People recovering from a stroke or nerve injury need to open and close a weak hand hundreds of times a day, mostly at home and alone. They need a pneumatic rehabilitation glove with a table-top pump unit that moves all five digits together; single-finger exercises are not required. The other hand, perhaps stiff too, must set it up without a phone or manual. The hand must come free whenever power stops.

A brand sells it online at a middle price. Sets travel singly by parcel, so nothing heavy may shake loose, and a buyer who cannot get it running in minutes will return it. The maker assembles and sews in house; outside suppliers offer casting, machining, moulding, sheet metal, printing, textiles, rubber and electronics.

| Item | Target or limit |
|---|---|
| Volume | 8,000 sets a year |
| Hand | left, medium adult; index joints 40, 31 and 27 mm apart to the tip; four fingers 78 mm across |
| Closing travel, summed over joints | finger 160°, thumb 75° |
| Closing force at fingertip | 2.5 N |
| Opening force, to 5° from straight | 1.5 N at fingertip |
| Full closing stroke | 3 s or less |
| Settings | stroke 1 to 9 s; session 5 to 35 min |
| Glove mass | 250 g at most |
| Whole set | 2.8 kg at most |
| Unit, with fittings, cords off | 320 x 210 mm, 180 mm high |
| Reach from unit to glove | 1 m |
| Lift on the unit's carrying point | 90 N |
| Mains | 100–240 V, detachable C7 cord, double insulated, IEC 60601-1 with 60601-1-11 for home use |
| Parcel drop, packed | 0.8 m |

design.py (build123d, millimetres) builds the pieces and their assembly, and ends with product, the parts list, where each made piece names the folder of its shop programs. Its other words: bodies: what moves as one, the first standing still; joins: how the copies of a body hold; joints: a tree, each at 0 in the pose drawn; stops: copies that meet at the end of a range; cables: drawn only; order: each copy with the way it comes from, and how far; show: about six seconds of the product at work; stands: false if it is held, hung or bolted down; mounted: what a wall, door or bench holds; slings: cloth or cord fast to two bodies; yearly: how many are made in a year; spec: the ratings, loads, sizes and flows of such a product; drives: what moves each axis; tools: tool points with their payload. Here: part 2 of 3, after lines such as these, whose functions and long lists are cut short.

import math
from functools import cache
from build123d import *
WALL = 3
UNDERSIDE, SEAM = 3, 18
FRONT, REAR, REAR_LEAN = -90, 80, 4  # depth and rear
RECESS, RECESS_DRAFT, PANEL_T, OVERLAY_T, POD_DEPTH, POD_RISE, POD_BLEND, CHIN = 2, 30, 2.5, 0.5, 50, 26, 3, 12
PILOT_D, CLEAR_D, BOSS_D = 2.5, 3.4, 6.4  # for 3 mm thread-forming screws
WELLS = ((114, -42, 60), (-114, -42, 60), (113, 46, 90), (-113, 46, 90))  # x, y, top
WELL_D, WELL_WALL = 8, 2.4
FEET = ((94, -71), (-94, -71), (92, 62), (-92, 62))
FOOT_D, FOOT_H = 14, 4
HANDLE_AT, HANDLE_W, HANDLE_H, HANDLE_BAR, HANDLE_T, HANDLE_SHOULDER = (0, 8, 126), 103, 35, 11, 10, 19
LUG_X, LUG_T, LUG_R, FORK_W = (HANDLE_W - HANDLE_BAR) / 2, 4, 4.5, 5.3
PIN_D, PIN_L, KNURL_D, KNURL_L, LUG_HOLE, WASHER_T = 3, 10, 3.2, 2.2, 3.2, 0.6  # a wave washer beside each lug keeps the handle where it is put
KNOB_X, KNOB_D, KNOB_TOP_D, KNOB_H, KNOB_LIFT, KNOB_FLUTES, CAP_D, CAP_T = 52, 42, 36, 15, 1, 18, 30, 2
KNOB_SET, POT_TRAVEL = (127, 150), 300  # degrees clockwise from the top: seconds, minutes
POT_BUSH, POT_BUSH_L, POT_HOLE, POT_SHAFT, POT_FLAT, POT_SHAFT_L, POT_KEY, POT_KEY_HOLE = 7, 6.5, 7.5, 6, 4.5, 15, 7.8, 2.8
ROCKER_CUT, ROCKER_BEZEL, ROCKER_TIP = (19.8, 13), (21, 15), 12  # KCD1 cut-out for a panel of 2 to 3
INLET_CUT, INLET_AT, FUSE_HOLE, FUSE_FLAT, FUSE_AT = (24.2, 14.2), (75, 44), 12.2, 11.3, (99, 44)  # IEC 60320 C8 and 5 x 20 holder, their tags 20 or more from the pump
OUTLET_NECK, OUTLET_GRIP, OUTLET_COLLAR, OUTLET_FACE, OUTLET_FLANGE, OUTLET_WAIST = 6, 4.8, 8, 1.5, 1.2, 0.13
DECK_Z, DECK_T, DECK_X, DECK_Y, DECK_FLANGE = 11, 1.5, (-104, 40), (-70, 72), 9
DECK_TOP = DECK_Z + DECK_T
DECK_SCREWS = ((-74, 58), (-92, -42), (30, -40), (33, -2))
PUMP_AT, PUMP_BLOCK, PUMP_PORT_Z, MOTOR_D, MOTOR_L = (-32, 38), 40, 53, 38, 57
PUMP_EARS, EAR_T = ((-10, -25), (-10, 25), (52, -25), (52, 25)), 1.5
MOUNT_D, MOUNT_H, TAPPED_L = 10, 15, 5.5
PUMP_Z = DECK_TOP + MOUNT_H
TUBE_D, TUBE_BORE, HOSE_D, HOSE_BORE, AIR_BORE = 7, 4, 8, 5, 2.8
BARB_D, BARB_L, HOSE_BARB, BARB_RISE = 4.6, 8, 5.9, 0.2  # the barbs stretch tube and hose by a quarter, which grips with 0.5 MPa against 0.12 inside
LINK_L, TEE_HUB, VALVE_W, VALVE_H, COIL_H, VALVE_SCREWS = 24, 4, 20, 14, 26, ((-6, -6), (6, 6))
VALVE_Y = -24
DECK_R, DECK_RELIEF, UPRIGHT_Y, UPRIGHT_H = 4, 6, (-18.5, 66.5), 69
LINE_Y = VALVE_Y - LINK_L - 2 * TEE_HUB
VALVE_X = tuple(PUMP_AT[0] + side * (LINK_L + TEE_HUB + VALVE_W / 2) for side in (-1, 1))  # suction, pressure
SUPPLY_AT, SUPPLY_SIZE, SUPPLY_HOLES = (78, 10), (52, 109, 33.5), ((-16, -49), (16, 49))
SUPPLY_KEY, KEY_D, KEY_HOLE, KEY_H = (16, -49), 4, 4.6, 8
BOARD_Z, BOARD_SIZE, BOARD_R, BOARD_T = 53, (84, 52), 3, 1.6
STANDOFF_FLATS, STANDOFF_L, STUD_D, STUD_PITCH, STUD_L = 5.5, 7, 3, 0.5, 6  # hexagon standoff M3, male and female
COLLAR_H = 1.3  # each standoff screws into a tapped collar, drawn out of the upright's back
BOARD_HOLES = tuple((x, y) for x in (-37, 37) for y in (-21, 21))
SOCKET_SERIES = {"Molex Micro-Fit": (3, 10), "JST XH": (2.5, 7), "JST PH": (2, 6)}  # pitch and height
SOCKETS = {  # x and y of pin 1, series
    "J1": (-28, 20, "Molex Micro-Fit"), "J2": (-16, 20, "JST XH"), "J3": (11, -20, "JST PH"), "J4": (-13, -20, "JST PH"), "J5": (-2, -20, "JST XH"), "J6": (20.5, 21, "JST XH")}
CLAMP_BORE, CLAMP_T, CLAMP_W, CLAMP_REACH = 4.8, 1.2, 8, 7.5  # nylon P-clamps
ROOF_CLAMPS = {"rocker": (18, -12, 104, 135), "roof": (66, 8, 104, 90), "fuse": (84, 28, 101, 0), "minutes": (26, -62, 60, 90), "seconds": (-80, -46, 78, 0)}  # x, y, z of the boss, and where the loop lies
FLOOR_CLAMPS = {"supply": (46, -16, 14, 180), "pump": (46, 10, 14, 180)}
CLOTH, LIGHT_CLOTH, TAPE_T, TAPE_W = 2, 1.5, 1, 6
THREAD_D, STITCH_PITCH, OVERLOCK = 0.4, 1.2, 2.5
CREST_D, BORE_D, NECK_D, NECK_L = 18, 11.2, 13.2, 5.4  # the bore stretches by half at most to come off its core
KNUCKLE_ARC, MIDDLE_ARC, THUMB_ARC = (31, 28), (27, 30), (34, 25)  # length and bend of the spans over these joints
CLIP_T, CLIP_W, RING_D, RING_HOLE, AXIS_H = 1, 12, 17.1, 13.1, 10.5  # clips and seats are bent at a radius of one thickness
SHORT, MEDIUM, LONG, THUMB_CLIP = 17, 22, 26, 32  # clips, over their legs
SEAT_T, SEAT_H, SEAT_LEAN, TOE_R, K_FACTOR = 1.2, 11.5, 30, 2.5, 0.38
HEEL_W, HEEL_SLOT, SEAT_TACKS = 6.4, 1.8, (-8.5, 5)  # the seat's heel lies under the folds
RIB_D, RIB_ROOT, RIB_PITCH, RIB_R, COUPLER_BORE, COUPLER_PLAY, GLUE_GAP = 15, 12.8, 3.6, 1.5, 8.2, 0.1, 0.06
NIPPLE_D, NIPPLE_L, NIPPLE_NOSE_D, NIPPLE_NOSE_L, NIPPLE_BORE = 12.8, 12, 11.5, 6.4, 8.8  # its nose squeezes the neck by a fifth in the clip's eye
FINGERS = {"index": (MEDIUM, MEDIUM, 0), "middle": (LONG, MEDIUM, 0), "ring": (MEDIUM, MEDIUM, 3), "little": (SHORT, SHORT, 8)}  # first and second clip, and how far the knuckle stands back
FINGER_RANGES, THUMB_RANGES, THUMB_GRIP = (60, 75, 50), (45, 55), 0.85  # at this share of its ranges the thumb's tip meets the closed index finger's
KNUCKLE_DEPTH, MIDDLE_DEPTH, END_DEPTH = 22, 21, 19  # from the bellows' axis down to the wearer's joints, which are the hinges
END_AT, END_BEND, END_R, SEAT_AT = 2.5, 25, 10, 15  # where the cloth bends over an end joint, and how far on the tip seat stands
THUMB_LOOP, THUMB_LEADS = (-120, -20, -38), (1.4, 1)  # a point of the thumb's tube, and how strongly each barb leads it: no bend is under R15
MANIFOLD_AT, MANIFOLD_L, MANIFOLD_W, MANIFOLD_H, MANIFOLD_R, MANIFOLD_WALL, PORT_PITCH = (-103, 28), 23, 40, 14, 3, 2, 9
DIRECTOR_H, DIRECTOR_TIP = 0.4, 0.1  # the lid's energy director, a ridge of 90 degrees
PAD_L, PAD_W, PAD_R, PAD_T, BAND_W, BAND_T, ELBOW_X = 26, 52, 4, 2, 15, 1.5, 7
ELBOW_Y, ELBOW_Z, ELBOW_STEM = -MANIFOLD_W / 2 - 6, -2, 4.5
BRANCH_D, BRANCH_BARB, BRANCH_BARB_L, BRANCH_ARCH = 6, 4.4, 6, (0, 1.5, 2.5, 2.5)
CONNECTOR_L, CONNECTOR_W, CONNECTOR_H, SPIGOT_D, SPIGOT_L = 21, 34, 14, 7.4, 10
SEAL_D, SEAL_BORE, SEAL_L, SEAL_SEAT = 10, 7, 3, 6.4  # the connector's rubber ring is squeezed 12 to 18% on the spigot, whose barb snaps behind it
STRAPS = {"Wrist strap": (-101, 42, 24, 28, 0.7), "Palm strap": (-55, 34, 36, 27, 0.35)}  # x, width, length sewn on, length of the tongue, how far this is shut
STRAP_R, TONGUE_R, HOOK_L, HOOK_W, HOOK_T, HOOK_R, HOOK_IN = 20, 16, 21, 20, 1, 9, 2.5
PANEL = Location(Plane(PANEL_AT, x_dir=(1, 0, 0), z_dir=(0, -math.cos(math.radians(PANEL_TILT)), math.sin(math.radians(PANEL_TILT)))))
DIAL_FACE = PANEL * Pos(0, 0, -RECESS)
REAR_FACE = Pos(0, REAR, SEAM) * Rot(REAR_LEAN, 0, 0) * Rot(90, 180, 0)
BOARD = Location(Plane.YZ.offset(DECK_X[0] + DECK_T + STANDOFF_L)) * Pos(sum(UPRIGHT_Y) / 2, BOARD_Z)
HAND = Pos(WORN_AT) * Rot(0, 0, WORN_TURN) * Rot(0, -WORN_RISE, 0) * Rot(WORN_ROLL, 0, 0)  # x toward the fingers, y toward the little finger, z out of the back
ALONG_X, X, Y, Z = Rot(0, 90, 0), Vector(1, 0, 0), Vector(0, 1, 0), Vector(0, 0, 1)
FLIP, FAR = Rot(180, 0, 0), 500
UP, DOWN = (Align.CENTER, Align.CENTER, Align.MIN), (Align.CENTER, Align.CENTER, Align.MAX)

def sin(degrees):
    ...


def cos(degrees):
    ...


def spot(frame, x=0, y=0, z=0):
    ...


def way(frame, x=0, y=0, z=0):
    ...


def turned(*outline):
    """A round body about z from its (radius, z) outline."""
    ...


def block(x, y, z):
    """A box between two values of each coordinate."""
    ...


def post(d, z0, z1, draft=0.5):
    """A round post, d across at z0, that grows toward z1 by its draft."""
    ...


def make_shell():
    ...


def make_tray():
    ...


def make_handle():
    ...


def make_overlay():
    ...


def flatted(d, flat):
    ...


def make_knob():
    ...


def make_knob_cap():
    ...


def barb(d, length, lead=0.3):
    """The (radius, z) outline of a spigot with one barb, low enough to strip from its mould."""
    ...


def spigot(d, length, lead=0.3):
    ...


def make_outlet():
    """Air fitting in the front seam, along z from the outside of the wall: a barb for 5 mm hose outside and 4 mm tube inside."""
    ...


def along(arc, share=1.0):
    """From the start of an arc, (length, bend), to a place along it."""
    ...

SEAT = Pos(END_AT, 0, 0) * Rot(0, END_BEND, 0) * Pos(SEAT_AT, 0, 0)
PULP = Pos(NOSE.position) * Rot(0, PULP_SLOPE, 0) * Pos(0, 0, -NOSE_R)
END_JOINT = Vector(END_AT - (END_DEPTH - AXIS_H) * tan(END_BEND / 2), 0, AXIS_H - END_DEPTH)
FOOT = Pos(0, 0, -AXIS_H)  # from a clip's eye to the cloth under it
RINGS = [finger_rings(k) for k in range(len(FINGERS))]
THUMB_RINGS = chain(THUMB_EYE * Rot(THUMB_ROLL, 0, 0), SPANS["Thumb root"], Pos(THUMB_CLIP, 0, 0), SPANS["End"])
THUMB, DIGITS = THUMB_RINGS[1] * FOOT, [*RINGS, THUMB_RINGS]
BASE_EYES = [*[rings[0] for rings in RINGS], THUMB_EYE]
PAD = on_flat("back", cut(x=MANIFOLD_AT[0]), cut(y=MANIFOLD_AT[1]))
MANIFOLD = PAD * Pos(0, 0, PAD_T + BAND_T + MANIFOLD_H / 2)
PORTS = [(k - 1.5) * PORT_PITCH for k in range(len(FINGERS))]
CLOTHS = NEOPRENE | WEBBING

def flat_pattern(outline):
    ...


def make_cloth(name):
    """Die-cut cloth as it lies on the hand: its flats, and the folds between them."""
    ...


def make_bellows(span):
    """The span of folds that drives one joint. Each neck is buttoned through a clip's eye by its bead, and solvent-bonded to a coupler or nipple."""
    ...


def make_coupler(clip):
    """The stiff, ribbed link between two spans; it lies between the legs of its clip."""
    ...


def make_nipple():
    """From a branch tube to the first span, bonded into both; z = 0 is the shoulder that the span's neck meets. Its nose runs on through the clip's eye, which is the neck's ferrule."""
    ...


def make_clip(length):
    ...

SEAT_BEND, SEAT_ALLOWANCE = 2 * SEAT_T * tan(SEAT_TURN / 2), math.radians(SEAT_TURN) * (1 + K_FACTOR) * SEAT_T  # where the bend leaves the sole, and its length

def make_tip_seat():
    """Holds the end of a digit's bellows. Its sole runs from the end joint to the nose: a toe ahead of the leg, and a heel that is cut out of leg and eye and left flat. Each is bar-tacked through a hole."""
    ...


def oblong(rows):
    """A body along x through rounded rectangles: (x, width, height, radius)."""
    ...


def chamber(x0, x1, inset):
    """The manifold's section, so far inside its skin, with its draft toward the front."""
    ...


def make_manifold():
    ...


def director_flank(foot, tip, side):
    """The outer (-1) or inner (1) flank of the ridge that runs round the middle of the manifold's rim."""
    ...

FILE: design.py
def make_manifold_lid():
    """Welded on ultrasonically: its step locates it, and its energy director melts into the manifold's rim."""
    rear = -MANIFOLD_L / 2
    rim = rear + MANIFOLD_WALL
    flange = rim - DIRECTOR_H
    with BuildPart() as lid:
        add(director_flank(flange, rim, -1))  # drawn as moulded, before the weld sinks the lid onto its flange
        add(director_flank(flange, rim, 1), mode=Mode.SUBTRACT)
        add(chamber(rear, flange, 0))
        add(chamber(flange, rim + 1, MANIFOLD_WALL + 0.05))
        with Locations(Pos(rear, 0, 0) * Rot(0, -90, 0)):
            add(spigot(SPIGOT_D, SPIGOT_L))
            add(post(HOSE_BORE - 0.8, SPIGOT_L, -MANIFOLD_WALL - 1, 0.6), mode=Mode.SUBTRACT)
    return lid.part


def connector_hood(inset):
    """The connector's grip, so far inside its skin."""
    return oblong([(0, CONNECTOR_W - 2 * inset, CONNECTOR_H - 2 * inset, 4 - inset), (CONNECTOR_L - 9 - inset / 3, CONNECTOR_W - 1 - 2 * inset, CONNECTOR_H - 0.4 - 2 * inset, 4 - inset),
                   (CONNECTOR_L - inset, CONNECTOR_W - 14 - 1.3 * inset, CONNECTOR_H - 1.2 - 2 * inset, 4 - inset)])


def make_connector():
    """The grey hose connector; x runs from its mouth toward the hose."""
    wall, end, bore, seat, guide = 1.8, CONNECTOR_L, HOSE_BORE / 2, (SEAL_D + GLUE_GAP) / 2, SPIGOT_D / 2 + BARB_RISE + 0.25
    with BuildPart() as body:
        add(connector_hood(0))
        add(connector_hood(wall), mode=Mode.SUBTRACT)
        with Locations(ALONG_X):
            add(post(SEAL_D + 2.2, 0, end, 0.6))
            add(Pos(0, 0, end) * spigot(HOSE_BARB, SPIGOT_L))
            add(turned((0, 0), (seat + 0.07, 0), (seat, SEAL_SEAT), (guide, SEAL_SEAT), (guide - 0.15, end - wall), (bore - 0.6, end - wall), (bore - 0.72, end + SPIGOT_L), (0, end + SPIGOT_L)), mode=Mode.SUBTRACT)
    return body.part


def make_connector_seal():
    return turned((SEAL_BORE / 2, 0), (SEAL_D / 2, 0), (SEAL_D / 2, SEAL_L), (SEAL_BORE / 2, SEAL_L))


def hose(path, d=TUBE_D, bore=TUBE_BORE):
    with BuildPart() as tube:
        with BuildSketch(Plane(path @ 0, z_dir=path % 0)):
            Circle(d / 2)
            Circle(bore / 2, mode=Mode.SUBTRACT)
        sweep(path=path)
    return tube.part


def run(start, lead_in, through, end, lead_out, leads=None):
    """A tube's way from one frame through a point to another, each facing along x, and straight over their barbs."""
    with BuildLine() as path:
        Line(start.position, spot(start, lead_in))
        Spline(spot(start, lead_in), through, spot(end, -lead_out), tangents=(way(start, 1), way(end, 1)), tangent_scalars=leads)
        Line(spot(end, -lead_out), end.position)
    return path.wire()


def branch_way(k):
    end = DIGITS[k][0] * Pos(-NECK_L - NIPPLE_L, 0, 0)
    if k < len(PORTS):
        start = MANIFOLD * Pos(MANIFOLD_L / 2, PORTS[k], 0)
        return run(start, BRANCH_BARB_L, (start.position + end.position) / 2 + Z * BRANCH_ARCH[k], end, BRANCH_BARB_L)
    return run(MANIFOLD * Pos(ELBOW_X - TEE_HUB, ELBOW_Y, ELBOW_Z) * Rot(0, 0, 180), BRANCH_BARB_L, THUMB_LOOP, end, BRANCH_BARB_L + 2, THUMB_LEADS)


def make_branch_tube(k):
    return hose(branch_way(k), BRANCH_D)


CONNECTOR = MANIFOLD * Pos(-MANIFOLD_L / 2, 0, 0) * Rot(0, 0, 180)
OUTLET = Pos(0, FRONT, SEAM) * Rot(90, 0, 0)
HOSE_WAY, HOSE_R = ((-330, -470), (-150, -470), (100, -400), (100, -300), (-100, -300), (-100, -200), (0, -200)), 42  # 1.25 m in all


def hose_way():
    with BuildLine() as path:
        FilletPolyline(spot(HAND * CONNECTOR, CONNECTOR_L), spot(HAND * CONNECTOR, CONNECTOR_L + 75), *[(x, y, HOSE_D / 2) for x, y in HOSE_WAY],
                       spot(OUTLET, z=30), spot(OUTLET, z=OUTLET_FACE), radius=HOSE_R)
    return path.wire()


def make_hose():
    return hose(hose_way(), HOSE_D, HOSE_BORE)


# ---------------------------------------------------------------- inside the unit
VALVES = [(x, VALVE_Y) for x in VALVE_X]
VENT_AT = (VALVE_X[0], LINE_Y)
MOUNTS = [(PUMP_AT[0] + x, PUMP_AT[1] + y) for x, y in PUMP_EARS]
VALVE_HOLES = [(x + u, y + v) for x, y in (*VALVES, VENT_AT) for u, v in VALVE_SCREWS]
DECK_HOLES = [*DECK_SCREWS, *MOUNTS, *VALVE_HOLES]
STANDOFFS = [BOARD * Pos(x, y, -STANDOFF_L) for x, y in BOARD_HOLES]


def make_deck():
    """The steel bracket under pump and valves, with a flange at its rear edge and an upright for the board at its left."""
    (left, right), (front, rear), bend = DECK_X, DECK_Y, 2 * DECK_T
    flanges = ((Plane((left, UPRIGHT_Y[0], 0), X, -Y), UPRIGHT_Y[0] - UPRIGHT_Y[1], UPRIGHT_H), (Plane((right, rear, 0), -Y, -X), right - left - bend - DECK_RELIEF, DECK_FLANGE))
    with BuildPart() as deck:
        with BuildSketch():
            with Locations((left + bend, front)):
                Rectangle(right - left - bend, rear - front - bend, align=Align.MIN)
            fillet(vertices().group_by(Axis.X)[-1].sort_by(Axis.Y)[0], DECK_R)
            with Locations(*DECK_HOLES):
                Circle(CLEAR_D / 2, mode=Mode.SUBTRACT)
        extrude(amount=DECK_T)
        for frame, length, height in flanges:
            with BuildSketch(frame):
                with Locations((bend, bend)):
                    Circle(bend)
                    Circle(DECK_T, mode=Mode.SUBTRACT)
                Rectangle(bend, bend, align=Align.MIN, mode=Mode.INTERSECT)
                with Locations((0, bend)):
                    Rectangle(DECK_T, height - bend, align=Align.MIN)
            extrude(amount=length)
        with Locations(*[Pos(0, 0, -DECK_Z) * place for place in STANDOFFS]):
            Cylinder((STUD_D + DECK_T) / 2, DECK_T + COLLAR_H, align=DOWN)
            Cylinder(STUD_D / 2, DECK_T + COLLAR_H, align=DOWN, mode=Mode.SUBTRACT)
    return deck.part


def make_board():
    with BuildPart() as board:
        with BuildSketch():
            RectangleRounded(*BOARD_SIZE, BOARD_R)
            with Locations(*BOARD_HOLES):
                Circle(1.6, mode=Mode.SUBTRACT)
        extrude(amount=BOARD_T)
    return board.part


# ---------------------------------------------------------------- bought parts
def make_tapping_screw(length):
    return turned((0, -length), (0.3, -length), (1.5, 2.4 - length), (1.5, 0), (2.85, 0), (2.85, 1.4), (1.85, 2.5), (0, 2.5))


def make_machine_screw():
    return turned((0, -6), (1.15, -6), (1.5, -5.64), (1.5, 0), (2.8, 0), (2.8, 1.08), (1.6, 2.4), (0, 2.4))


def make_standoff():
    """Its hexagon seats on the upright at z = 0, and the board on its far end."""
    with BuildPart() as standoff:
        with BuildSketch():
            RegularPolygon(STANDOFF_FLATS / 2, 6, major_radius=False)
        extrude(amount=STANDOFF_L)
        Cylinder(STUD_D / 2, STUD_L, align=DOWN)
        chamfer(standoff.edges().sort_by(Axis.Z)[0], STUD_PITCH)
        with Locations((0, 0, STANDOFF_L)):
            Cylinder(STUD_D / 2, TAPPED_L, align=DOWN, mode=Mode.SUBTRACT)
    return standoff.part


CLAMP_LOOP = Pos(CLAMP_REACH, 0, CLAMP_BORE / 2 + CLAMP_T)


def make_cable_clamp():
    with BuildPart() as clamp:
        with BuildSketch(Plane.XZ):
            with Locations((-CLAMP_W / 2, 0)):
                Rectangle(CLAMP_REACH + CLAMP_W / 2, 2 * CLAMP_T, align=Align.MIN)
            with Locations((CLAMP_REACH, CLAMP_LOOP.position.Z)):
                Circle(CLAMP_BORE / 2 + CLAMP_T)
                Circle(CLAMP_BORE / 2, mode=Mode.SUBTRACT)
        extrude(amount=CLAMP_W / 2, both=True)
        Cylinder(CLEAR_D / 2, 2 * CLAMP_T, align=UP, mode=Mode.SUBTRACT)
    return clamp.part


def make_foot():
    return turned((0, 0), (FOOT_D / 2, 0), (FOOT_D * 0.42, -FOOT_H), (0, -FOOT_H))


def make_pin():
    r = PIN_D / 2 - 0.02
    with BuildPart() as pin:
        add(turned((0, 0), (r, 0), (r, PIN_L - 0.3), (r - 0.3, PIN_L), (0, PIN_L)))
        with BuildSketch():
            Polygon(*[((KNURL_D / 2 if k % 2 else r - 0.05) * cos(15 * k), (KNURL_D / 2 if k % 2 else r - 0.05) * sin(15 * k)) for k in range(24)], align=None)
        extrude(amount=KNURL_L)
    return pin.part


def make_washer():
    return turned((1.6, 0), (3.5, 0), (3.5, WASHER_T), (1.6, WASHER_T))


def make_nut(d, flats, height):
    with BuildPart() as nut:
        with BuildSketch():
            RegularPolygon(flats / 2, 6, major_radius=False)
            Circle(d / 2, mode=Mode.SUBTRACT)
        extrude(amount=height)
    return nut.part


def make_isolator():
    r, deep = MOUNT_D / 2, TAPPED_L
    return turned((1.5, 0), (r, 0), (r, 1.5), (r - 0.8, MOUNT_H / 2), (r, MOUNT_H - 1.5), (r, MOUNT_H), (1.5, MOUNT_H), (1.5, MOUNT_H - deep), (0, MOUNT_H - deep), (0, deep), (1.5, deep))


def barbs(*ports):
    """Barbs for 4 mm tube, each (frame of its shoulder, how far its bore runs in): the barbs, and their bores."""
    stub = turned((0, -1), (BARB_D / 2, -1), *barb(BARB_D, BARB_L)[1:], (0, BARB_L))
    return [frame * stub for frame, _ in ports], [frame * post(AIR_BORE, -deep, BARB_L, 0) for frame, deep in ports]


def port(turn, reach, z=0):
    return Rot(0, 0, turn) * Pos(reach, 0, z) * ALONG_X


def make_tee(turns=(0, 180, -90), hub=TEE_HUB):
    stubs, bores = barbs(*[(port(turn, hub), hub + 1) for turn in turns])
    with BuildPart() as tee:
        Box(2 * hub, 2 * hub, TUBE_D)
        add(stubs)
        add(bores, mode=Mode.SUBTRACT)
    return tee.part


def make_elbow():
    side, stem = -ELBOW_Y - MANIFOLD_W / 2, (ELBOW_STEM - GLUE_GAP) / 2
    with BuildPart() as elbow:
        with Locations(Rot(-90, 0, 0)):
            add(turned((0, -3.4), (3.4, -3.4), (3.4, side + 0.2), (stem, side + 0.2), (stem, side + 4), (0, side + 4)))
        with Locations(port(180, TEE_HUB)):
            add(turned((0, -2), (BRANCH_BARB / 2, -2), *barb(BRANCH_BARB, BRANCH_BARB_L)[1:], (0, BRANCH_BARB_L)))
        add([port(180, TEE_HUB) * post(AIR_BORE, -TEE_HUB - 1, BRANCH_BARB_L, 0), Rot(-90, 0, 0) * post(AIR_BORE + 0.2, -1.8, side + 4, 0)], mode=Mode.SUBTRACT)
    return elbow.part


COIL_PINS = [(x, 7, VALVE_H + COIL_H + 4) for x in (-3, 3)]


def make_valve(ports):
    """A miniature solenoid valve, its ports (turn, open) as they stand while the hand closes."""
    half = VALVE_W / 2
    stubs, bores = barbs(*[(port(turn, half, SEAM - DECK_TOP), half + 1 if is_open else 3) for turn, is_open in ports])
    with BuildPart() as valve:
        Box(VALVE_W, VALVE_W, VALVE_H, align=UP)
        with Locations((0, 0, VALVE_H)):
            Box(VALVE_W - 1, VALVE_W - 2, COIL_H, align=UP)
            with Locations((0, 0, 1.5)):
                Box(VALVE_W - 4, VALVE_W, COIL_H - 3, align=UP, mode=Mode.SUBTRACT)
            Cylinder(half - 2.3, COIL_H, align=UP)
        with Locations(*COIL_PINS):
            Box(2.8, 0.8, 4, align=DOWN)
        add(stubs)
        add(bores, mode=Mode.SUBTRACT)
        with Locations(*VALVE_SCREWS):
            Cylinder(1.5, TAPPED_L, align=UP, mode=Mode.SUBTRACT)
    return valve.part


def make_relief_valve():
    stubs, bores = barbs((Rot(180, 0, 0), 4))
    with BuildPart() as valve:
        add(turned((0, 0), (5, 0), (5, 16), (4, 17), (4, 22), (0, 22)))
        add(stubs)
        add(bores, mode=Mode.SUBTRACT)
    return valve.part


def make_muffler():
    bore = BARB_D / 2 + 0.03
    return turned((bore, 0), (4, 0), (4, 7), (5, 7), (5, 17), (4, 18), (0, 18), (0, 16), (bore, 16))


MOTOR_Z = EAR_T + PUMP_BLOCK / 2
MOTOR_TAGS = [(PUMP_BLOCK / 2 + MOTOR_L + 2, y, MOTOR_Z + 15) for y in (-5, 5)]


def make_pump():
    """Motor, crankcase, and a head with the suction port to the left and the pressure port to the right."""
    half = PUMP_BLOCK / 2
    stubs, bores = barbs(*[(port(turn, half, PUMP_PORT_Z), 12) for turn in (0, 180)])
    with BuildPart() as pump:
        with BuildSketch():
            for x, y in PUMP_EARS[1::2]:
                with Locations((x, 0)):
                    SlotCenterToCenter(2 * y, 12, rotation=90)
            with Locations(*PUMP_EARS):
                Circle(CLEAR_D / 2, mode=Mode.SUBTRACT)
        extrude(amount=EAR_T)
        for z0, z1, side in ((EAR_T, PUMP_BLOCK + EAR_T, PUMP_BLOCK), (PUMP_BLOCK + EAR_T, PUMP_BLOCK + 4, PUMP_BLOCK - 2), (PUMP_BLOCK + 4, PUMP_PORT_Z + 5, PUMP_BLOCK)):
            with BuildSketch(Plane.XY.offset(z0)):
                RectangleRounded(side, side, 5)
            extrude(amount=z1 - z0)
        with Locations(Pos(half, 0, MOTOR_Z) * ALONG_X):
            add(turned((0, 0), (MOTOR_D / 2, 0), (MOTOR_D / 2, MOTOR_L - 1), (MOTOR_D / 2 - 1, MOTOR_L), (6, MOTOR_L), (6, MOTOR_L + 3), (0, MOTOR_L + 3)))
        with Locations((PUMP_EARS[2][0], 0, EAR_T)):
            Box(10, 22, 6, align=UP)
        with Locations(*MOTOR_TAGS):
            Box(4, 2.8, 0.8, align=(Align.MAX, Align.CENTER, Align.CENTER))
        add(stubs)
        add(bores, mode=Mode.SUBTRACT)
    return pump.part


def make_link_tube():
    return turned((TUBE_BORE / 2, 0), (TUBE_D / 2, 0), (TUBE_D / 2, LINK_L), (TUBE_BORE / 2, LINK_L))


def make_pump_tube(k):
    x, top, drop = VALVE_X[k], PUMP_Z + PUMP_PORT_Z, VALVE_Y + VALVE_W / 2 + BARB_L + 13
    with BuildLine() as path:
        FilletPolyline((PUMP_AT[0] + (k - 0.5) * PUMP_BLOCK, PUMP_AT[1], top), (x, PUMP_AT[1], top), (x, drop, top), (x, drop, SEAM), (x, VALVE_Y + VALVE_W / 2, SEAM), radius=[10, 16, 12])
    return hose(path.wire())


LEDGE_L, LEDGE_T, TERMINAL_H, GROMMET_D = 11, 2, 14, 7
MAINS_SOCKET, MAINS_PITCH = (11.8, 9), 7.92  # JST B2P3-VH: three ways, the middle pin left out
TERMINAL_Y = (SUPPLY_SIZE[1] - LEDGE_L) / 2
SUPPLY_TERMINALS = {name: (x, side * TERMINAL_Y, TERMINAL_H) for name, x, side in (("L", -MAINS_PITCH / 2, 1), ("N", MAINS_PITCH / 2, 1), ("+", -1, -1), ("-", 1, -1))}


def make_supply():
    """Its only socket is the mains input, at the rear. The 12 V lead is potted in, and leaves through a grommet at the front."""
    width, length, height = SUPPLY_SIZE
    with BuildPart() as supply:
        with BuildSketch():
            RectangleRounded(width, length, 3)
            with Locations(*SUPPLY_HOLES):
                Circle(CLEAR_D / 2, mode=Mode.SUBTRACT)
            with Locations(SUPPLY_KEY):
                Circle(KEY_HOLE / 2, mode=Mode.SUBTRACT)
        extrude(amount=LEDGE_T)
        with BuildSketch():
            RectangleRounded(width, length - 2 * LEDGE_L, 2)
        extrude(amount=height)
        with Locations((0, TERMINAL_Y, 0)):
            Box(*MAINS_SOCKET, TERMINAL_H, align=UP)
        with Locations(Pos(0, -TERMINAL_Y, TERMINAL_H) * Rot(-90, 0, 0)):
            add(post(GROMMET_D, 0, LEDGE_L / 2, 10))
    return supply.part


POT_TAGS = [(x, -18, -2) for x in (-5, 0, 5)]


def make_pot():
    with BuildPart() as pot:
        add(turned((0, -9), (8.5, -9), (8.5, 0), (POT_BUSH / 2, 0), (POT_BUSH / 2, POT_BUSH_L), (POT_SHAFT / 2 + 0.03, POT_BUSH_L), (POT_SHAFT / 2 + 0.03, -5), (0, -5)))
        with Locations((POT_KEY, 0, -1)):
            Cylinder(1.25, 3, align=UP)
        add(block((-7.5, 7.5), (-14, -4), (-2.6, -1.4)))
        with Locations(*POT_TAGS):
            Box(1.6, 4, 0.6, align=(Align.CENTER, Align.MIN, Align.CENTER))
    return pot.part


def make_pot_shaft():
    with BuildPart() as shaft:
        add(post(POT_SHAFT, -5, POT_BUSH_L + 1, 0))
        with BuildSketch():
            add(flatted(POT_SHAFT, POT_FLAT))
        extrude(amount=POT_SHAFT_L)
    return shaft.part


def snap_body(cut, depth, grip):
    """The body of a snap-in panel part behind z = 0, with a sprung barb on each short side."""
    half = cut[0] / 2 - 0.1
    with BuildPart() as body:
        Box(2 * half, cut[1] - 0.2, depth, align=DOWN)
        with BuildSketch(Plane.XZ):
            Polygon((half - 1, -grip), (half - 1, -grip - 4), (half, -grip - 4), (half + 0.55, -grip - 0.4), (half + 0.55, -grip), align=None)
            mirror(about=Plane.YZ)
        extrude(amount=3, both=True)
        with Locations((half - 1.5, 0, -0.5), (1.5 - half, 0, -0.5)):
            Box(1.2, cut[1], depth - 2, align=DOWN, mode=Mode.SUBTRACT)
    return body.part


ROCKER_TAGS = [(x, 0, -17) for x in (-3.5, 3.5)]
ROCKER_PIVOT = 0.5


def make_rocker_body():
    with BuildPart() as body:
        add(snap_body(ROCKER_CUT, 11, PANEL_T))
        with BuildSketch():
            RectangleRounded(*ROCKER_BEZEL, 1)
        extrude(amount=2)
        with Locations((0, 0, -5)):
            Box(14, 10.2, 8, align=UP, mode=Mode.SUBTRACT)
        with Locations(Pos(0, 0, ROCKER_PIVOT) * Rot(90, 0, 0)):
            Cylinder(1.05, 12, mode=Mode.SUBTRACT)
        with Locations(*ROCKER_TAGS):
            Box(0.8, 4.8, 6, align=UP)
    return body.part


def make_rocker():
    with BuildPart() as rocker:
        with BuildSketch(Plane.XZ):
            Circle(6.8)
            with Locations((0, 18.4)):
                Circle(16, mode=Mode.SUBTRACT)
            with Locations((0, -2.5)):
                Rectangle(16, 8, align=(Align.CENTER, Align.MAX), mode=Mode.SUBTRACT)
        extrude(amount=5, both=True)
        with Locations(Rot(90, 0, 0)):
            Cylinder(1, 11.8)
    return rocker.part


INLET_PINS, INLET_DEPTH = (-4.3, 4.3), 18  # IEC 60320 C8: pins 2.36, 8.6 apart
INLET_TAGS = [(x, 0, -INLET_DEPTH - 6) for x in INLET_PINS]


def figure_eight(d):
    with BuildSketch() as outline:
        with Locations(*[(x, 0) for x in INLET_PINS]):
            Circle(d / 2)
        Rectangle(INLET_PINS[1] * 2, d / 2)
    return outline.sketch

def make_inlet():
    with BuildPart() as inlet:
        add(snap_body(INLET_CUT, INLET_DEPTH, WALL))
        with BuildSketch():
            RectangleRounded(INLET_CUT[0] + 4, INLET_CUT[1] + 4, 2)
        extrude(amount=2)
        with BuildSketch(Plane.XY.offset(2)):
            add(figure_eight(8.4))
        extrude(amount=-16, mode=Mode.SUBTRACT)
        with Locations(*INLET_TAGS):
            Cylinder(1.18, INLET_DEPTH + 4, align=UP)
    return inlet.part


def make_cord_plug():
    with BuildPart() as plug:
        with BuildSketch(Plane.XY.offset(2)):
            add(figure_eight(8.1))
        extrude(amount=-16)
        for z, width, height in ((2, 22, 13), (20, 20, 12), (32, 9, 7)):
            with BuildSketch(Plane.XY.offset(z)):
                RectangleRounded(width, height, 3)
        loft(ruled=True)
        with Locations(*[(x, 0, -14) for x in INLET_PINS]):
            Cylinder(1.16, 13, align=UP, mode=Mode.SUBTRACT)
    return plug.part


def make_mains_plug():
    """Europlug, EN 50075: 35.3 x 13.7, pins 4 mm, 19 apart."""
    with BuildPart() as plug:
        add(oblong([(0, 9, 7, 3), (14, 35.3, 13.7, 6), (38, 35.3, 13.7, 6)]))
        with Locations(*[Pos(38, y, 0) * ALONG_X for y in (-9.5, 9.5)]):
            Cylinder(2, 19, align=UP)
    return plug.part


FUSE_TAGS = [(0, 1.8, -34), (0, -2.4, -34)]


def make_fuse_holder():
    with BuildPart() as holder:
        add(turned((0, -28), (4.5, -28), (4.5, -12), (6, -12), (6, 0), (7.5, 0), (7.5, 2.5), (5.5, 2.5), (5.5, 8), (0, 8)))
        add(block((-6, 6), (-7, FUSE_HOLE / 2 - FUSE_FLAT + 0.1), (-12, 0)), mode=Mode.SUBTRACT)
        with Locations(*FUSE_TAGS):
            Box(2.8, 0.8, 7, align=UP)
        with Locations((0, 0, 8)):
            Box(1.2, 9, 3, mode=Mode.SUBTRACT)
    return holder.part


# ---------------------------------------------------------------- assembly
POTS = [DIAL_FACE * Pos(side * KNOB_X, 0, -PANEL_T) for side in (-1, 1)]
SHAFTS = [pot * Rot(0, 0, -turn) for pot, turn in zip(POTS, KNOB_SET)]
KNOB_Z = PANEL_T + OVERLAY_T + KNOB_LIFT
ROCKER = DIAL_FACE
INLET, FUSE = (REAR_FACE * Pos(-x, z, 0) for x, z in (INLET_AT, FUSE_AT))
MAINS_PLUG = Pos(-30, 135, 6.85) * Rot(0, 0, 180)
PUMP, SUPPLY = Pos(*PUMP_AT, PUMP_Z), Pos(*SUPPLY_AT, DECK_Z)
TEES = [Pos(PUMP_AT[0], VALVE_Y, SEAM), Pos(PUMP_AT[0], LINE_Y, SEAM) * Rot(0, 0, 180), Pos(0, LINE_Y, SEAM)]
LINKS = [TEES[k] * port(turn, TEE_HUB) for k, turn in ((0, 0), (0, 180), (0, -90), (1, 0), (1, 180), (2, 0), (2, -90))]
CLAMPS = {name: Pos(x, y, z) * Rot(0, 0, turn) * (FLIP if name in ROOF_CLAMPS else Location()) for name, (x, y, z, turn) in (ROOF_CLAMPS | FLOOR_CLAMPS).items()}
CLIPS = [(rings[j], length) for rings, lengths in zip(DIGITS, (*FINGERS.values(), (THUMB_CLIP,))) for j, length in zip((1, 3), lengths)]
TONGUES = [CLOTHS[name].frames[-1] * Pos(sizes[3] - HOOK_L / 2 - HOOK_IN, 0, -CLOTH / 2) * FLIP for name, sizes in STRAPS.items()]
FINGERTIPS = [HAND * rings[-2] * FOOT for rings in DIGITS]


def clips(length):
    return [HAND * ring for ring, size in CLIPS if size == length]


def couplers(length):
    return [place * Pos(length / 2, 0, 0) * ALONG_X for place in clips(length)]


def strips(length):
    return [HAND * rings[2] * FOOT for rings, sizes in zip(RINGS, FINGERS.values()) if sizes[0] == length]


def copies(piece, places):
    return [place * piece for place in places]


if __name__ == "__main__":
    assembly = Compound(children=[
        Location() * make_tray(),  # Tray-1
        Location() * make_shell(),  # Shell-1
        *copies(make_foot(), [Pos(x, y, FOOT_H) for x, y in FEET]),  # Foot
        *copies(make_tapping_screw(12), [Pos(x, y, z - WELL_WALL) * FLIP for x, y, z in WELLS]),  # Case screw
        Pos(HANDLE_AT) * make_handle(),  # Handle-1
        *copies(make_pin(), [Pos(HANDLE_AT) * Pos(side * (LUG_X + PIN_L / 2), 0, 0) * Rot(0, -90 * side, 0) for side in (-1, 1)]),  # Handle pin
        *copies(make_washer(), [Pos(HANDLE_AT) * Pos(side * (LUG_X + FORK_W / 2), 0, 0) * Rot(0, -90 * side, 0) for side in (-1, 1)]),  # Wave washer
        DIAL_FACE * make_overlay(),  # Overlay-1
        *copies(make_pot(), POTS),  # Potentiometer
        *copies(make_pot_shaft(), SHAFTS),  # Potentiometer shaft
        *copies(make_nut(POT_BUSH, 10, 2), [pot * Pos(0, 0, PANEL_T) * Rot(0, 0, 30) for pot in POTS]),  # Panel nut
        *copies(make_knob(), [shaft * Pos(0, 0, KNOB_Z) for shaft in SHAFTS]),  # Knob
        *copies(make_knob_cap(), [shaft * Pos(0, 0, KNOB_Z + KNOB_H - CAP_T) for shaft in SHAFTS]),  # Knob cap
        ROCKER * make_rocker_body(),  # Rocker body-1
        ROCKER * Pos(0, 0, ROCKER_PIVOT) * Rot(0, -ROCKER_TIP, 0) * make_rocker(),  # Rocker-1
        INLET * make_inlet(),  # Mains inlet-1
        INLET * make_cord_plug(),  # Cord plug-1
        MAINS_PLUG * make_mains_plug(),  # Mains plug-1
        FUSE * make_fuse_holder(),  # Fuse holder-1
        FUSE * Pos(0, 0, -WALL - 3) * make_nut(12, 15, 3),  # Fuse nut-1
        BOARD * make_board(),  # Timer board-1
        SUPPLY * make_supply(),  # Supply-1
        Pos(0, 0, DECK_Z) * make_deck(),  # Pump bracket-1
        *copies(make_tapping_screw(8), [*[Pos(x, y, DECK_TOP) for x, y in DECK_SCREWS], *[SUPPLY * Pos(x, y, LEDGE_T) for x, y in SUPPLY_HOLES], *[clamp * Pos(0, 0, 2 * CLAMP_T) for clamp in CLAMPS.values()]]),  # Tapping screw
        *copies(make_cable_clamp(), CLAMPS.values()),  # Cable clamp
        *copies(make_standoff(), STANDOFFS),  # Standoff
        *copies(make_isolator(), [Pos(x, y, DECK_TOP) for x, y in MOUNTS]),  # Isolator
        PUMP * make_pump(),  # Pump-1
        *copies(make_valve(((90, True), (180, True), (0, False))), [Pos(x, y, DECK_TOP) for x, y in VALVES]),  # Reversing valve
        Pos(*VENT_AT, DECK_TOP) * make_valve(((0, False), (180, False))),  # Vent valve-1
        *copies(make_machine_screw(), [*[Pos(x, y, DECK_Z) * FLIP for x, y in (*MOUNTS, *VALVE_HOLES)], *[Pos(x, y, PUMP_Z + EAR_T) for x, y in MOUNTS], *[BOARD * Pos(x, y, BOARD_T) for x, y in BOARD_HOLES]]),  # Machine screw
        *copies(make_tee(), TEES),  # Tee
        *copies(make_link_tube(), LINKS),  # Link tube
        Location() * make_pump_tube(0),  # Suction tube-1
        Location() * make_pump_tube(1),  # Pressure tube-1
        Pos(*VALVES[0], SEAM) * port(180, VALVE_W / 2) * make_muffler(),  # Intake filter-1
        Pos(*VALVES[1], SEAM) * port(0, VALVE_W / 2) * make_muffler(),  # Silencer-1
        LINKS[5] * Pos(0, 0, LINK_L) * make_relief_valve(),  # Relief valve-1
        OUTLET * make_outlet(),  # Air outlet-1
        Location() * make_hose(),  # Hose-1
        HAND * make_cloth("Cuff"),  # Cuff-1
        HAND * make_cloth("Back panel"),  # Back panel-1
        HAND * make_cloth("Seam tape"),  # Seam tape-1
        HAND * make_cloth("Wrist strap"),  # Wrist strap-1
        HAND * make_cloth("Palm strap"),  # Palm strap-1
        *copies(make_cloth("Hook tape"), [HAND * tongue for tongue in TONGUES]),  # Hook tape
        *copies(make_cloth("Knuckle strip"), [HAND * rings[0] * FOOT for rings in RINGS]),  # Knuckle strip
        HAND * make_cloth("Thumb hood"),  # Thumb hood-1
        *copies(make_cloth("Finger strip"), strips(MEDIUM)),  # Finger strip
        *copies(make_cloth("Long finger strip"), strips(LONG)),  # Long finger strip
        *copies(make_cloth("Short finger strip"), strips(SHORT)),  # Short finger strip
        *copies(make_cloth("Finger tip strip"), FINGERTIPS[:3]),  # Finger tip strip
        FINGERTIPS[3] * make_cloth("Little tip strip"),  # Little tip strip-1
        FINGERTIPS[4] * make_cloth("Thumb tip strip"),  # Thumb tip strip-1
        *copies(make_cloth("Finger pocket"), FINGERTIPS[:3]),  # Finger pocket
        FINGERTIPS[3] * make_cloth("Little pocket"),  # Little pocket-1
        FINGERTIPS[4] * make_cloth("Thumb pocket"),  # Thumb pocket-1
        *copies(make_cloth("Finger pocket tip"), FINGERTIPS[:4]),  # Finger pocket tip
        FINGERTIPS[4] * make_cloth("Thumb pocket tip"),  # Thumb pocket tip-1
        HAND * PAD * make_cloth("Manifold pad"),  # Manifold pad-1
        HAND * MANIFOLD * Pos((BAND_W - MANIFOLD_L) / 2, 0, 0) * make_cloth("Manifold band"),  # Manifold band-1
        HAND * MANIFOLD * make_manifold(),  # Manifold-1
        HAND * MANIFOLD * make_manifold_lid(),  # Manifold lid-1
        HAND * MANIFOLD * Pos(ELBOW_X, ELBOW_Y, ELBOW_Z) * make_elbow(),  # Elbow-1
        HAND * CONNECTOR * make_connector(),  # Hose connector-1
        HAND * CONNECTOR * Pos(SEAL_SEAT - SEAL_L, 0, 0) * ALONG_X * make_connector_seal(),  # Connector seal-1
        HAND * make_branch_tube(0),  # Index tube-1
        HAND * make_branch_tube(1),  # Middle tube-1
        HAND * make_branch_tube(2),  # Ring tube-1
        HAND * make_branch_tube(3),  # Little tube-1
        HAND * make_branch_tube(4),  # Thumb tube-1
        *copies(make_nipple(), [HAND * rings[0] * Pos(-NECK_L, 0, 0) * Rot(0, -90, 0) for rings in DIGITS]),  # Nipple
        *copies(make_clip(MEDIUM), [*[HAND * eye * Pos(-MEDIUM, 0, 0) for eye in BASE_EYES], *clips(MEDIUM)]),  # Clip
        *copies(make_clip(LONG), clips(LONG)),  # Long clip
        *copies(make_clip(SHORT), clips(SHORT)),  # Short clip
        *copies(make_clip(THUMB_CLIP), clips(THUMB_CLIP)),  # Thumb clip
        *copies(make_coupler(MEDIUM), couplers(MEDIUM)),  # Coupler
        *copies(make_coupler(LONG), couplers(LONG)),  # Long coupler
        *copies(make_coupler(SHORT), couplers(SHORT)),  # Short coupler
        *copies(make_coupler(THUMB_CLIP), couplers(THUMB_CLIP)),  # Thumb coupler
        *copies(make_bellows("Knuckle"), [HAND * rings[0] for rings in RINGS]),  # Knuckle bellows
        *copies(make_bellows("Middle"), [HAND * rings[2] for rings in RINGS]),  # Middle bellows
        *copies(make_bellows("End"), [HAND * rings[-2] for rings in DIGITS]),  # End bellows
        HAND * THUMB_RINGS[0] * make_bellows("Thumb root"),  # Thumb root bellows-1
        *copies(make_tip_seat(), [tip * SEAT for tip in FINGERTIPS]),  # Tip seat
    ])


# ---------------------------------------------------------------- product
def named(piece, *numbers):
    return [f"{piece}-{n}" for n in numbers]


def made(material, finish, *names, **words):
    return {name: {"folder": name.lower().replace(" ", "_"), "material": material, "finish": finish, **words} for name in names}


def bought(what, finish, material, grams, *names, **words):
    return {name: {"bought": what, "finish": finish, "material": material, "grams": grams, **words} for name in names}


def thread(d, pitch, start, end, male=False):
    return {"male": male, "d": d, "pitch": pitch, "from": start, "to": end}


def put(names, source=None, travel=40):
    return {"put": names if isinstance(names, list) else [names], **({"from": list(source), "travel": travel} if source else {})}


def threaded(name):
    return {"put": [name], "in_place": "threaded"}


def on_glove(frame, x=0, y=0, z=0):
    return way(HAND * frame, x, y, z)


def sewn(through):
    return {"d": THREAD_D, "finish": "#4a4955 fabric", "through": through}


def seam(wrap, frame, body, edge, width, swing=(0.15, 0.85)):
    """The thread of a seam, so wide, along some corners of a cloth's outline. swing: the shares of the width between which it zigzags."""
    row = Wire.make_polygon([corner[:2] for corner in edge], close=False)
    count, inward = round(row.length / STITCH_PITCH), flat_pattern(wrap.outline).face().center() - row @ 0.5
    through = []
    for k in range(count):
        point, heading = row @ ((k + 0.5) / count), row % ((k + 0.5) / count)
        side = Z.cross(heading) * math.copysign(1, Z.cross(row % 0.5).dot(inward))
        place = frame * wrap.face(point + side * width * swing[k % 2])
        through.append([body, place.position, way(place, *heading)])
    return sewn(through)


def bar_tack(frame, body, x, ends):
    """The thread that runs from a hole of a tip seat's sole over its edges into the cloth. ends: x and half the width at which it goes in."""
    over = SEAT_T + THREAD_D / 2
    side = [(*ends, 0), (*ends, over)]
    points = [spot(frame, *point) for point in (*side, (x, 0, over), *[(u, -v, w) for u, v, w in side[::-1]])]
    return sewn([[body, point, (points[min(k + 1, 4)] - points[max(k - 1, 0)]).normalized()] for k, point in enumerate(points)])


# Each digit, from the knuckle out: its bellows, the holders at their ends, the barbed fitting at the start of each, the strip over each joint, and the two parts of its pocket.
DIGIT_PARTS = {
    "index": (["Knuckle bellows-1", "Middle bellows-1", "End bellows-1"], ["Clip-1", "Clip-6", "Clip-7", "Tip seat-1"], ["Nipple-1", "Coupler-1", "Coupler-2"],
              ["Knuckle strip-1", "Finger strip-1", "Finger tip strip-1"], ["Finger pocket-1", "Finger pocket tip-1"]),
    "middle": (["Knuckle bellows-2", "Middle bellows-2", "End bellows-2"], ["Clip-2", "Long clip-1", "Clip-8", "Tip seat-2"], ["Nipple-2", "Long coupler-1", "Coupler-3"],
               ["Knuckle strip-2", "Long finger strip-1", "Finger tip strip-2"], ["Finger pocket-2", "Finger pocket tip-2"]),
    "ring": (["Knuckle bellows-3", "Middle bellows-3", "End bellows-3"], ["Clip-3", "Clip-9", "Clip-10", "Tip seat-3"], ["Nipple-3", "Coupler-4", "Coupler-5"],
             ["Knuckle strip-3", "Finger strip-2", "Finger tip strip-3"], ["Finger pocket-3", "Finger pocket tip-3"]),
    "little": (["Knuckle bellows-4", "Middle bellows-4", "End bellows-4"], ["Clip-4", "Short clip-1", "Short clip-2", "Tip seat-4"], ["Nipple-4", "Short coupler-1", "Short coupler-2"],
               ["Knuckle strip-4", "Short finger strip-1", "Little tip strip-1"], ["Little pocket-1", "Finger pocket tip-4"]),
    "thumb": (["Thumb root bellows-1", "End bellows-5"], ["Clip-5", "Thumb clip-1", "Tip seat-5"], ["Nipple-5", "Thumb coupler-1"],
              ["Thumb hood-1", "Thumb tip strip-1"], ["Thumb pocket-1", "Thumb pocket tip-1"])}
# The bellows are polyurethane, 80 Shore A. The ratings are closing torques at 110 kPa, which hold from the straight digit to past mid-stroke and fall as the folds open.
# Fully closed, a knuckle keeps 0.23 N m, a middle joint 0.16, an end joint 0.24 and the thumb's knuckle 0.26; the stretched strip takes about 0.05 of each.
# At -60 kPa a knuckle opens with 0.22 N m when closed, 0.20 half way and 0.17 at 3 degrees from straight, which is 1.8 N at the finger's tip. Then the folds shut, and are the stop.
# Each neck is solvent-bonded over 100 mm2 or more of its ABS barb, against a thrust of 13 N at the relief valve's 120 kPa.
# All spans share one air room, so all joints run through their ranges together, in one stroke
STROKE = 2.5  # seconds, as with the pump of 13 L/min that is still needed; the 8 L/min pump drawn here takes an estimated 3.9
KNUCKLE = along(KNUCKLE_ARC, 0.5) * Pos(0, 0, -KNUCKLE_DEPTH)
END = ("end joint", -2, FOOT * Pos(END_JOINT), END_BEND, 0.27)  # name, the eye that it is measured from, its place, how far it is bent as drawn, rated torque
FINGER_JOINTS = (("knuckle", 0, KNUCKLE, KNUCKLE_ARC[1], 0.3), ("middle joint", 2, along(MIDDLE_ARC, 0.5) * Pos(0, 0, -MIDDLE_DEPTH), MIDDLE_ARC[1], 0.3), END)
THUMB_JOINTS = (("knuckle", 0, along(THUMB_ARC, 0.5) * Pos(0, 0, -KNUCKLE_DEPTH), THUMB_ARC[1], 0.26), END)
TACK_ENDS = ((SEAT_TACKS[0], RING_HOLE / 2 - HEEL_SLOT), (SEAT_BEND - 2 * THREAD_D, (HEEL_W + HEEL_SLOT) / 2))  # beside the heel, and in the ends of its slots

stitches = [seam(CLOTHS["Seam tape"], HAND, "frame", CLOTHS["Seam tape"].outline[:6], TAPE_W, swing) for swing in ((0.2, 0.8), (0.1, 0.1), (0.9, 0.9))]
stitches += [seam(CLOTHS["Manifold pad"], HAND * PAD, "frame", CLOTHS["Manifold pad"].outline[k:k + 2], OVERLOCK, (0.8, 0.8)) for k in (0, 2)]
stitches.append(seam(CLOTHS["Cuff"], HAND, "frame", CLOTHS["Cuff"].outline[8:11], OVERLOCK))  # the cross seam runs on round the thumb
bodies, joints, joins, drives, slings, tools, sewing, fitting, opened, closed = {"frame": ["Tray-1"]}, [], [], [], [], [], [], [], {}, {}
for (digit, (spans, holders, barbed, cloths, pockets)), rings, base in zip(DIGIT_PARTS.items(), DIGITS, BASE_EYES):
    is_thumb, parent, tube = digit == "thumb", "frame", f"{digit.capitalize()} tube-1"
    root = "Cuff-1" if is_thumb else "Back panel-1"
    joins += [[holders[0], root, "glue"], [tube, barbed[0], "glue"], [tube, "Elbow-1" if is_thumb else "Manifold-1", "press"]]
    joins += [[*pair, "sew"] for pair in (*zip((root, *cloths), cloths), pockets, *[(part, cloths[-1]) for part in pockets])]
    for k, ((name, eye, place, bent, torque), travel) in enumerate(zip(*((THUMB_JOINTS, THUMB_RANGES) if is_thumb else (FINGER_JOINTS, FINGER_RANGES)))):
        joint, body, hinge = f"{digit} {name}", f"{digit} link {k + 1}", HAND * rings[eye] * place
        bodies[body] = [holders[k + 1], cloths[k], *barbed[k + 1:k + 2], *spans[k + 1:k + 2]]
        joints.append({"name": joint, "type": "hinge", "on": parent, "moves": body, "at": hinge.position, "axis": way(hinge, y=1), "range": [-bent, travel - bent], "flexes": cloths[k]})
        drives.append({"joint": joint, "by": [spans[k], cloths[k]], "rated": torque, "peak": round(torque + 0.02, 2), "speed": travel / STROKE})
        joins += [[spans[k], part, how] for parts, how in ((barbed, "glue"), (holders, "press")) for part in parts[k:k + 2]]
        joins += [[cloths[k], holder, "glue"] for holder in holders[k + (is_thumb and k == 0):k + 2]]  # and bar-tacked through its holes; only the seats' thread is drawn
        slings.append([spans[k], parent, body])  # the strip bends at the joint; the span above it is fast to both links, and folds and opens with them
        sewing.append(put(cloths[k], on_glove(rings[2 * k + 1], x=1, z=0.5), 50))
        opened[joint], closed[joint], last, parent = -bent, travel * (THUMB_GRIP if is_thumb else 1) - bent, parent, body
    slings += [[part, last, parent] for part in pockets]
    seat = rings[-2] * FOOT * SEAT
    sewing += [put(part, on_glove(place, z=1), 25) for part, place in zip(holders, (base, *rings[1:-1:2], seat))]  # tacked while the strips are still open from below
    sewing += [put(part, on_glove(rings[-2], x=k, z=-1), 25) for k, part in enumerate(pockets)]
    stitches += [bar_tack(HAND * seat, parent, x, ends) for x, ends in zip(SEAT_TACKS, TACK_ENDS)]
    for part, body in zip(pockets, (last, parent)):
        bodies[body].append(part)
        wrap = CLOTHS[part.split("-")[0]]
        stitches += [seam(wrap, HAND * rings[-2] * FOOT, body, edge, OVERLOCK) for edge in ((wrap.outline[-1], wrap.outline[0]), wrap.outline[5:7])]
    fitting += [put(part, on_glove(ring, z=1), 25) for part, ring in zip(barbed[1:], rings[1::2])]
    fitting += [threaded(name) for name in spans]  # each span is squeezed short, and its necks are buttoned through the eyes
    fitting += [put(barbed[0], on_glove(base, x=-1), 25), threaded(tube)]
    tools.append({"on": holders[-1], "at": (HAND * rings[-2] * FOOT * PULP).position, "payload_kg": 0.25})  # 2.5 N at the fingertip

PANEL_OUT, REAR_OUT = way(PANEL, z=1), way(REAR_FACE, z=1)
for k, dial in enumerate(("seconds", "minutes"), 1):
    bodies[f"{dial} knob"] = [f"Potentiometer shaft-{k}", f"Knob-{k}", f"Knob cap-{k}"]
    joints.append({"name": dial, "type": "hinge", "on": "frame", "moves": f"{dial} knob", "at": POTS[k - 1].position, "axis": PANEL_OUT,
                   "range": [KNOB_SET[k - 1] - POT_TRAVEL / 2, KNOB_SET[k - 1] + POT_TRAVEL / 2], "holds_by": [f"Potentiometer-{k}", f"Potentiometer shaft-{k}"]})
    joins += [[f"Knob-{k}", f"Potentiometer shaft-{k}", "press"], [f"Knob cap-{k}", f"Knob-{k}", "glue"], [f"Handle pin-{k}", "Handle-1", "press"]]
bodies |= {"handle": ["Handle-1", *named("Handle pin", 1, 2), *named("Wave washer", 1, 2)], "rocker": ["Rocker-1"]}
joints += [
    {"name": "handle", "type": "hinge", "on": "frame", "moves": "handle", "at": HANDLE_AT, "axis": X, "range": [-88, 94], "holds_by": ["Wave washer-1", "Shell-1"]},
    {"name": "power", "type": "hinge", "on": "frame", "moves": "rocker", "at": spot(ROCKER, z=ROCKER_PIVOT), "axis": way(ROCKER, y=1), "range": [0, 2 * ROCKER_TIP], "holds_by": ["Rocker body-1", "Rocker-1"]}]
LINK_ENDS = (("Tee-1", "Reversing valve-2"), ("Tee-1", "Reversing valve-1"), ("Tee-1", "Tee-2"), ("Tee-2", "Vent valve-1"), ("Tee-2", "Tee-3"), ("Tee-3", "Relief valve-1"), ("Tee-3", "Air outlet-1"))
joins += [
    *[[f"Link tube-{k}", end, "press"] for k, ends in enumerate(LINK_ENDS, 1) for end in ends],
    *[[tube, end, "press"] for k, tube in enumerate(("Suction tube-1", "Pressure tube-1"), 1) for end in ("Pump-1", f"Reversing valve-{k}")],
    ["Intake filter-1", "Reversing valve-1", "press"], ["Silencer-1", "Reversing valve-2", "press"],
    *[[foot, "Tray-1", "glue"] for foot in named("Foot", 1, 2, 3, 4)], ["Overlay-1", "Shell-1", "glue"],
    ["Rocker body-1", "Shell-1", "snap"], ["Mains inlet-1", "Shell-1", "snap"], ["Cord plug-1", "Mains inlet-1", "press"],
    ["Hose-1", "Air outlet-1", "press"], ["Hose-1", "Hose connector-1", "press"], ["Connector seal-1", "Hose connector-1", "glue"], ["Connector seal-1", "Manifold lid-1", "press"],
    ["Manifold lid-1", "Manifold-1", "weld"], ["Elbow-1", "Manifold-1", "glue"], ["Manifold-1", "Manifold band-1", "glue"],
    ["Hook tape-1", "Wrist strap-1", "sew"], ["Hook tape-2", "Palm strap-1", "sew"],
    *[[f"{a}-1", f"{b}-1", "sew"] for a, b in (
        ("Back panel", "Cuff"), ("Seam tape", "Back panel"), ("Seam tape", "Cuff"), ("Wrist strap", "Cuff"), ("Palm strap", "Cuff"), ("Manifold pad", "Cuff"), ("Manifold band", "Manifold pad"))]]


def lead(colour, *points, d=1.6):
    """A wire through (point, heading) pairs."""
    return {"d": d, "finish": f"{colour} plastic", "through": [["frame", Vector(point), Vector(heading).normalized()] for point, heading in points]}


def socket(name, pin):
    """Where a lead goes into a plug of the board."""
    x, y, series = SOCKETS[name]
    pitch, height = SOCKET_SERIES[series]
    return [(spot(BOARD, x + pin * pitch, y, BOARD_T + rise), -X) for rise in (height + 2, 0)]


def clamped(name, heading, place, count):
    """Where one of so many leads passes through a clamp."""
    loop = CLAMPS[name] * CLAMP_LOOP
    axis = way(loop, y=math.copysign(1, way(loop, y=1).dot(Vector(heading))))
    middle = spot(loop * Rot(0, 360 * place / count, 0), 1.2)
    return [(middle + axis * end * CLAMP_W / 2, axis) for end in (-1, 1)]


# Mains, 230 V, 0.3 A, class II: inlet L, fuse T 1 A, rocker, supply L; inlet N, supply N. The rocker is the stop: it cuts every drive, and the vent valve falls open.
# 12 V, 3.75 A, from the supply to J1: pump 1.2 A (Q1, J2); suction and pressure valve 0.2 A each (Q2, J3 and J4); vent valve 0.2 A (Q3, J5).
# 5 V, 30 mA, from U1: controller U2, buzzer (Q4), and both potentiometers (J6) on two analogue inputs.
# U2 starts the pump softly, holds the vent shut and reverses both valves at the set seconds; after the set minutes it stops, vents and sounds the buzzer.
# The double-insulated mains leads are clamped under the roof and keep to the right; all others are clamped 15 or more away from them.
# Two leads cross the seam, each with one plug and a loop that lets the shell stand on its back behind the tray: mains to the supply, and the panel's to J6.
# No plug fits a socket that isn't meant for it: mains VH, 12 V Micro-Fit, pump XH 2-way, vent XH 3-way, panel XH 4-way. The reversing valves' PH sockets are one output, so either will do.
# The leads end in keyed plugs and sleeved tags, which are not drawn, and the 1.5 m mains cord is drawn short
PAIR = ("red", "black")
SECONDS_TAGS, MINUTES_TAGS = ([spot(pot, *tag) for tag in POT_TAGS] for pot in POTS)
TAG_OUT = -PANEL_OUT - Z


def to_supply(pole, k):
    """The mains lead's loop from its last clamp."""
    return [((94 + 2 * k, 48, 84), (0.3, 0, -1)), ((100 + 2 * k, 22, 74), -Y), ((94 + 2 * k, -14 - 2 * k, 64), (-1, -0.6, -0.5)), ((76 - 2 * k, -2, 54), Y), ((79 + 2 * k, 48, 51), (0, 1, -0.3)),
            (spot(SUPPLY, *SUPPLY_TERMINALS[pole]), -Z)]


def to_board(pin):
    """The panel's lead, from its last clamp through its loop."""
    step = 1.3 * pin
    return [*clamped("seconds", Y, pin, 4), ((-62 + step, -26, 84), (1, 1, 1)), ((-38 + step, -4, 98), Y), ((-56, 22 + step, 100), (-1, 0.6, 0)), ((-74, 42 + 2 * step, 90), (-0.6, 0.3, -1)), *socket("J6", pin)]


cables = [
    lead("grey", (spot(INLET, z=32), REAR_OUT), ((62, 145, 25), (-1, 0.3, -1.2)), ((10, 137, 6), -X), (MAINS_PLUG.position, -X), d=5),
    lead("brown", (spot(INLET, *INLET_TAGS[0]), -REAR_OUT), ((89, 32, 58), X), (spot(FUSE, *FUSE_TAGS[1]), REAR_OUT), d=2),
    lead("brown", (spot(FUSE, *FUSE_TAGS[0]), -REAR_OUT + Z), ((97, 42, 84), (0, 0.3, 1)), *clamped("fuse", -Y, 0, 3), *clamped("roof", -X, 0, 2), *clamped("rocker", -X - Y, 0, 2),
         (spot(ROCKER, *ROCKER_TAGS[1]), PANEL_OUT - Z), d=2),
    lead("brown", (spot(ROCKER, *ROCKER_TAGS[0]), Z - PANEL_OUT), *clamped("rocker", X + Y, 1, 2), *clamped("roof", X, 1, 2), *clamped("fuse", Y, 1, 3), *to_supply("L", -1), d=2),
    lead("blue", (spot(INLET, *INLET_TAGS[1]), -REAR_OUT), ((72, 30, 72), (0.2, -1, 1)), ((82, 10, 86), (1, 0, 1)), *clamped("fuse", Y, 2, 3), *to_supply("N", 0), d=2),
    *[lead(PAIR[k], (spot(SUPPLY, *SUPPLY_TERMINALS[pole]), -Y), ((62, -49 - 2 * k, 30), -X), ((41, -33, 22 + 2 * k), (-0.3, 1, -0.6)), *clamped("supply", Y, k, 2), ((22, -7, 32 + 2 * k), (-1, 0, 0.4)),
           ((-50, -7, 44 + 2 * k), (-1, 0, 0.3)), ((-78, -5 + 2 * k, 66), (-0.5, 0, 1)), *socket("J1", k)) for k, pole in enumerate("+-")],
    *[lead(PAIR[k], (spot(PUMP, *tag), (0.3, -1, 0.3)), ((49, 22 - 2 * k, 52), (0, -0.3, -1)), ((41, 22, 26 - 2 * k), (-0.4, -0.2, -1)), *clamped("pump", -Y, k, 2), ((22, -3, 32 + 2 * k), (-1, 0, 0.4)),
           ((-50, -3, 44 + 2 * k), (-1, 0, 0.3)), ((-78, 2 + 2 * k, 62), (-0.5, 0.5, 1)), *socket("J2", k)) for k, tag in enumerate(MOTOR_TAGS)],
    *[lead(PAIR[k], (Vector(x, y, DECK_TOP) + pin, Z), *[((u, -11, 62 + 2 * k), heading) for u, heading in way_in], ((-79 - n, -8, 54 + 2 * k), (0, 1, -1)), *socket(name, k))
      for n, ((x, y), name, way_in) in enumerate(zip((*VALVES, VENT_AT), ("J3", "J4", "J5"), ((), ((-10, -X), (-62, -X)), ()))) for k, pin in enumerate(COIL_PINS)],
    *[lead(colour, (tag, TAG_OUT), *clamped("minutes", -X, k, 3), ((-30, -56 + 1.3 * k, 55), -X), *end, d=1.2) for k, (tag, colour, end) in enumerate(zip(
        MINUTES_TAGS, ("red", "yellow", "black"), ([(SECONDS_TAGS[0], -TAG_OUT)], [((-64, -58, 58), (-1, 0, 0.6)), *to_board(2)], [(SECONDS_TAGS[2], -TAG_OUT)])))],
    *[lead(colour, (tag, TAG_OUT), ((-68, -60 + 1.3 * pin, 62), (-1, 0, 1)), *to_board(pin), d=1.2) for tag, colour, pin in zip(SECONDS_TAGS, ("red", "white", "black"), (0, 1, 3))]]

BACK, AHEAD, ACROSS = (way(HAND, *axis) for axis in ((0, 0, 1), (1, 0, 0), (0, 1, 0)))
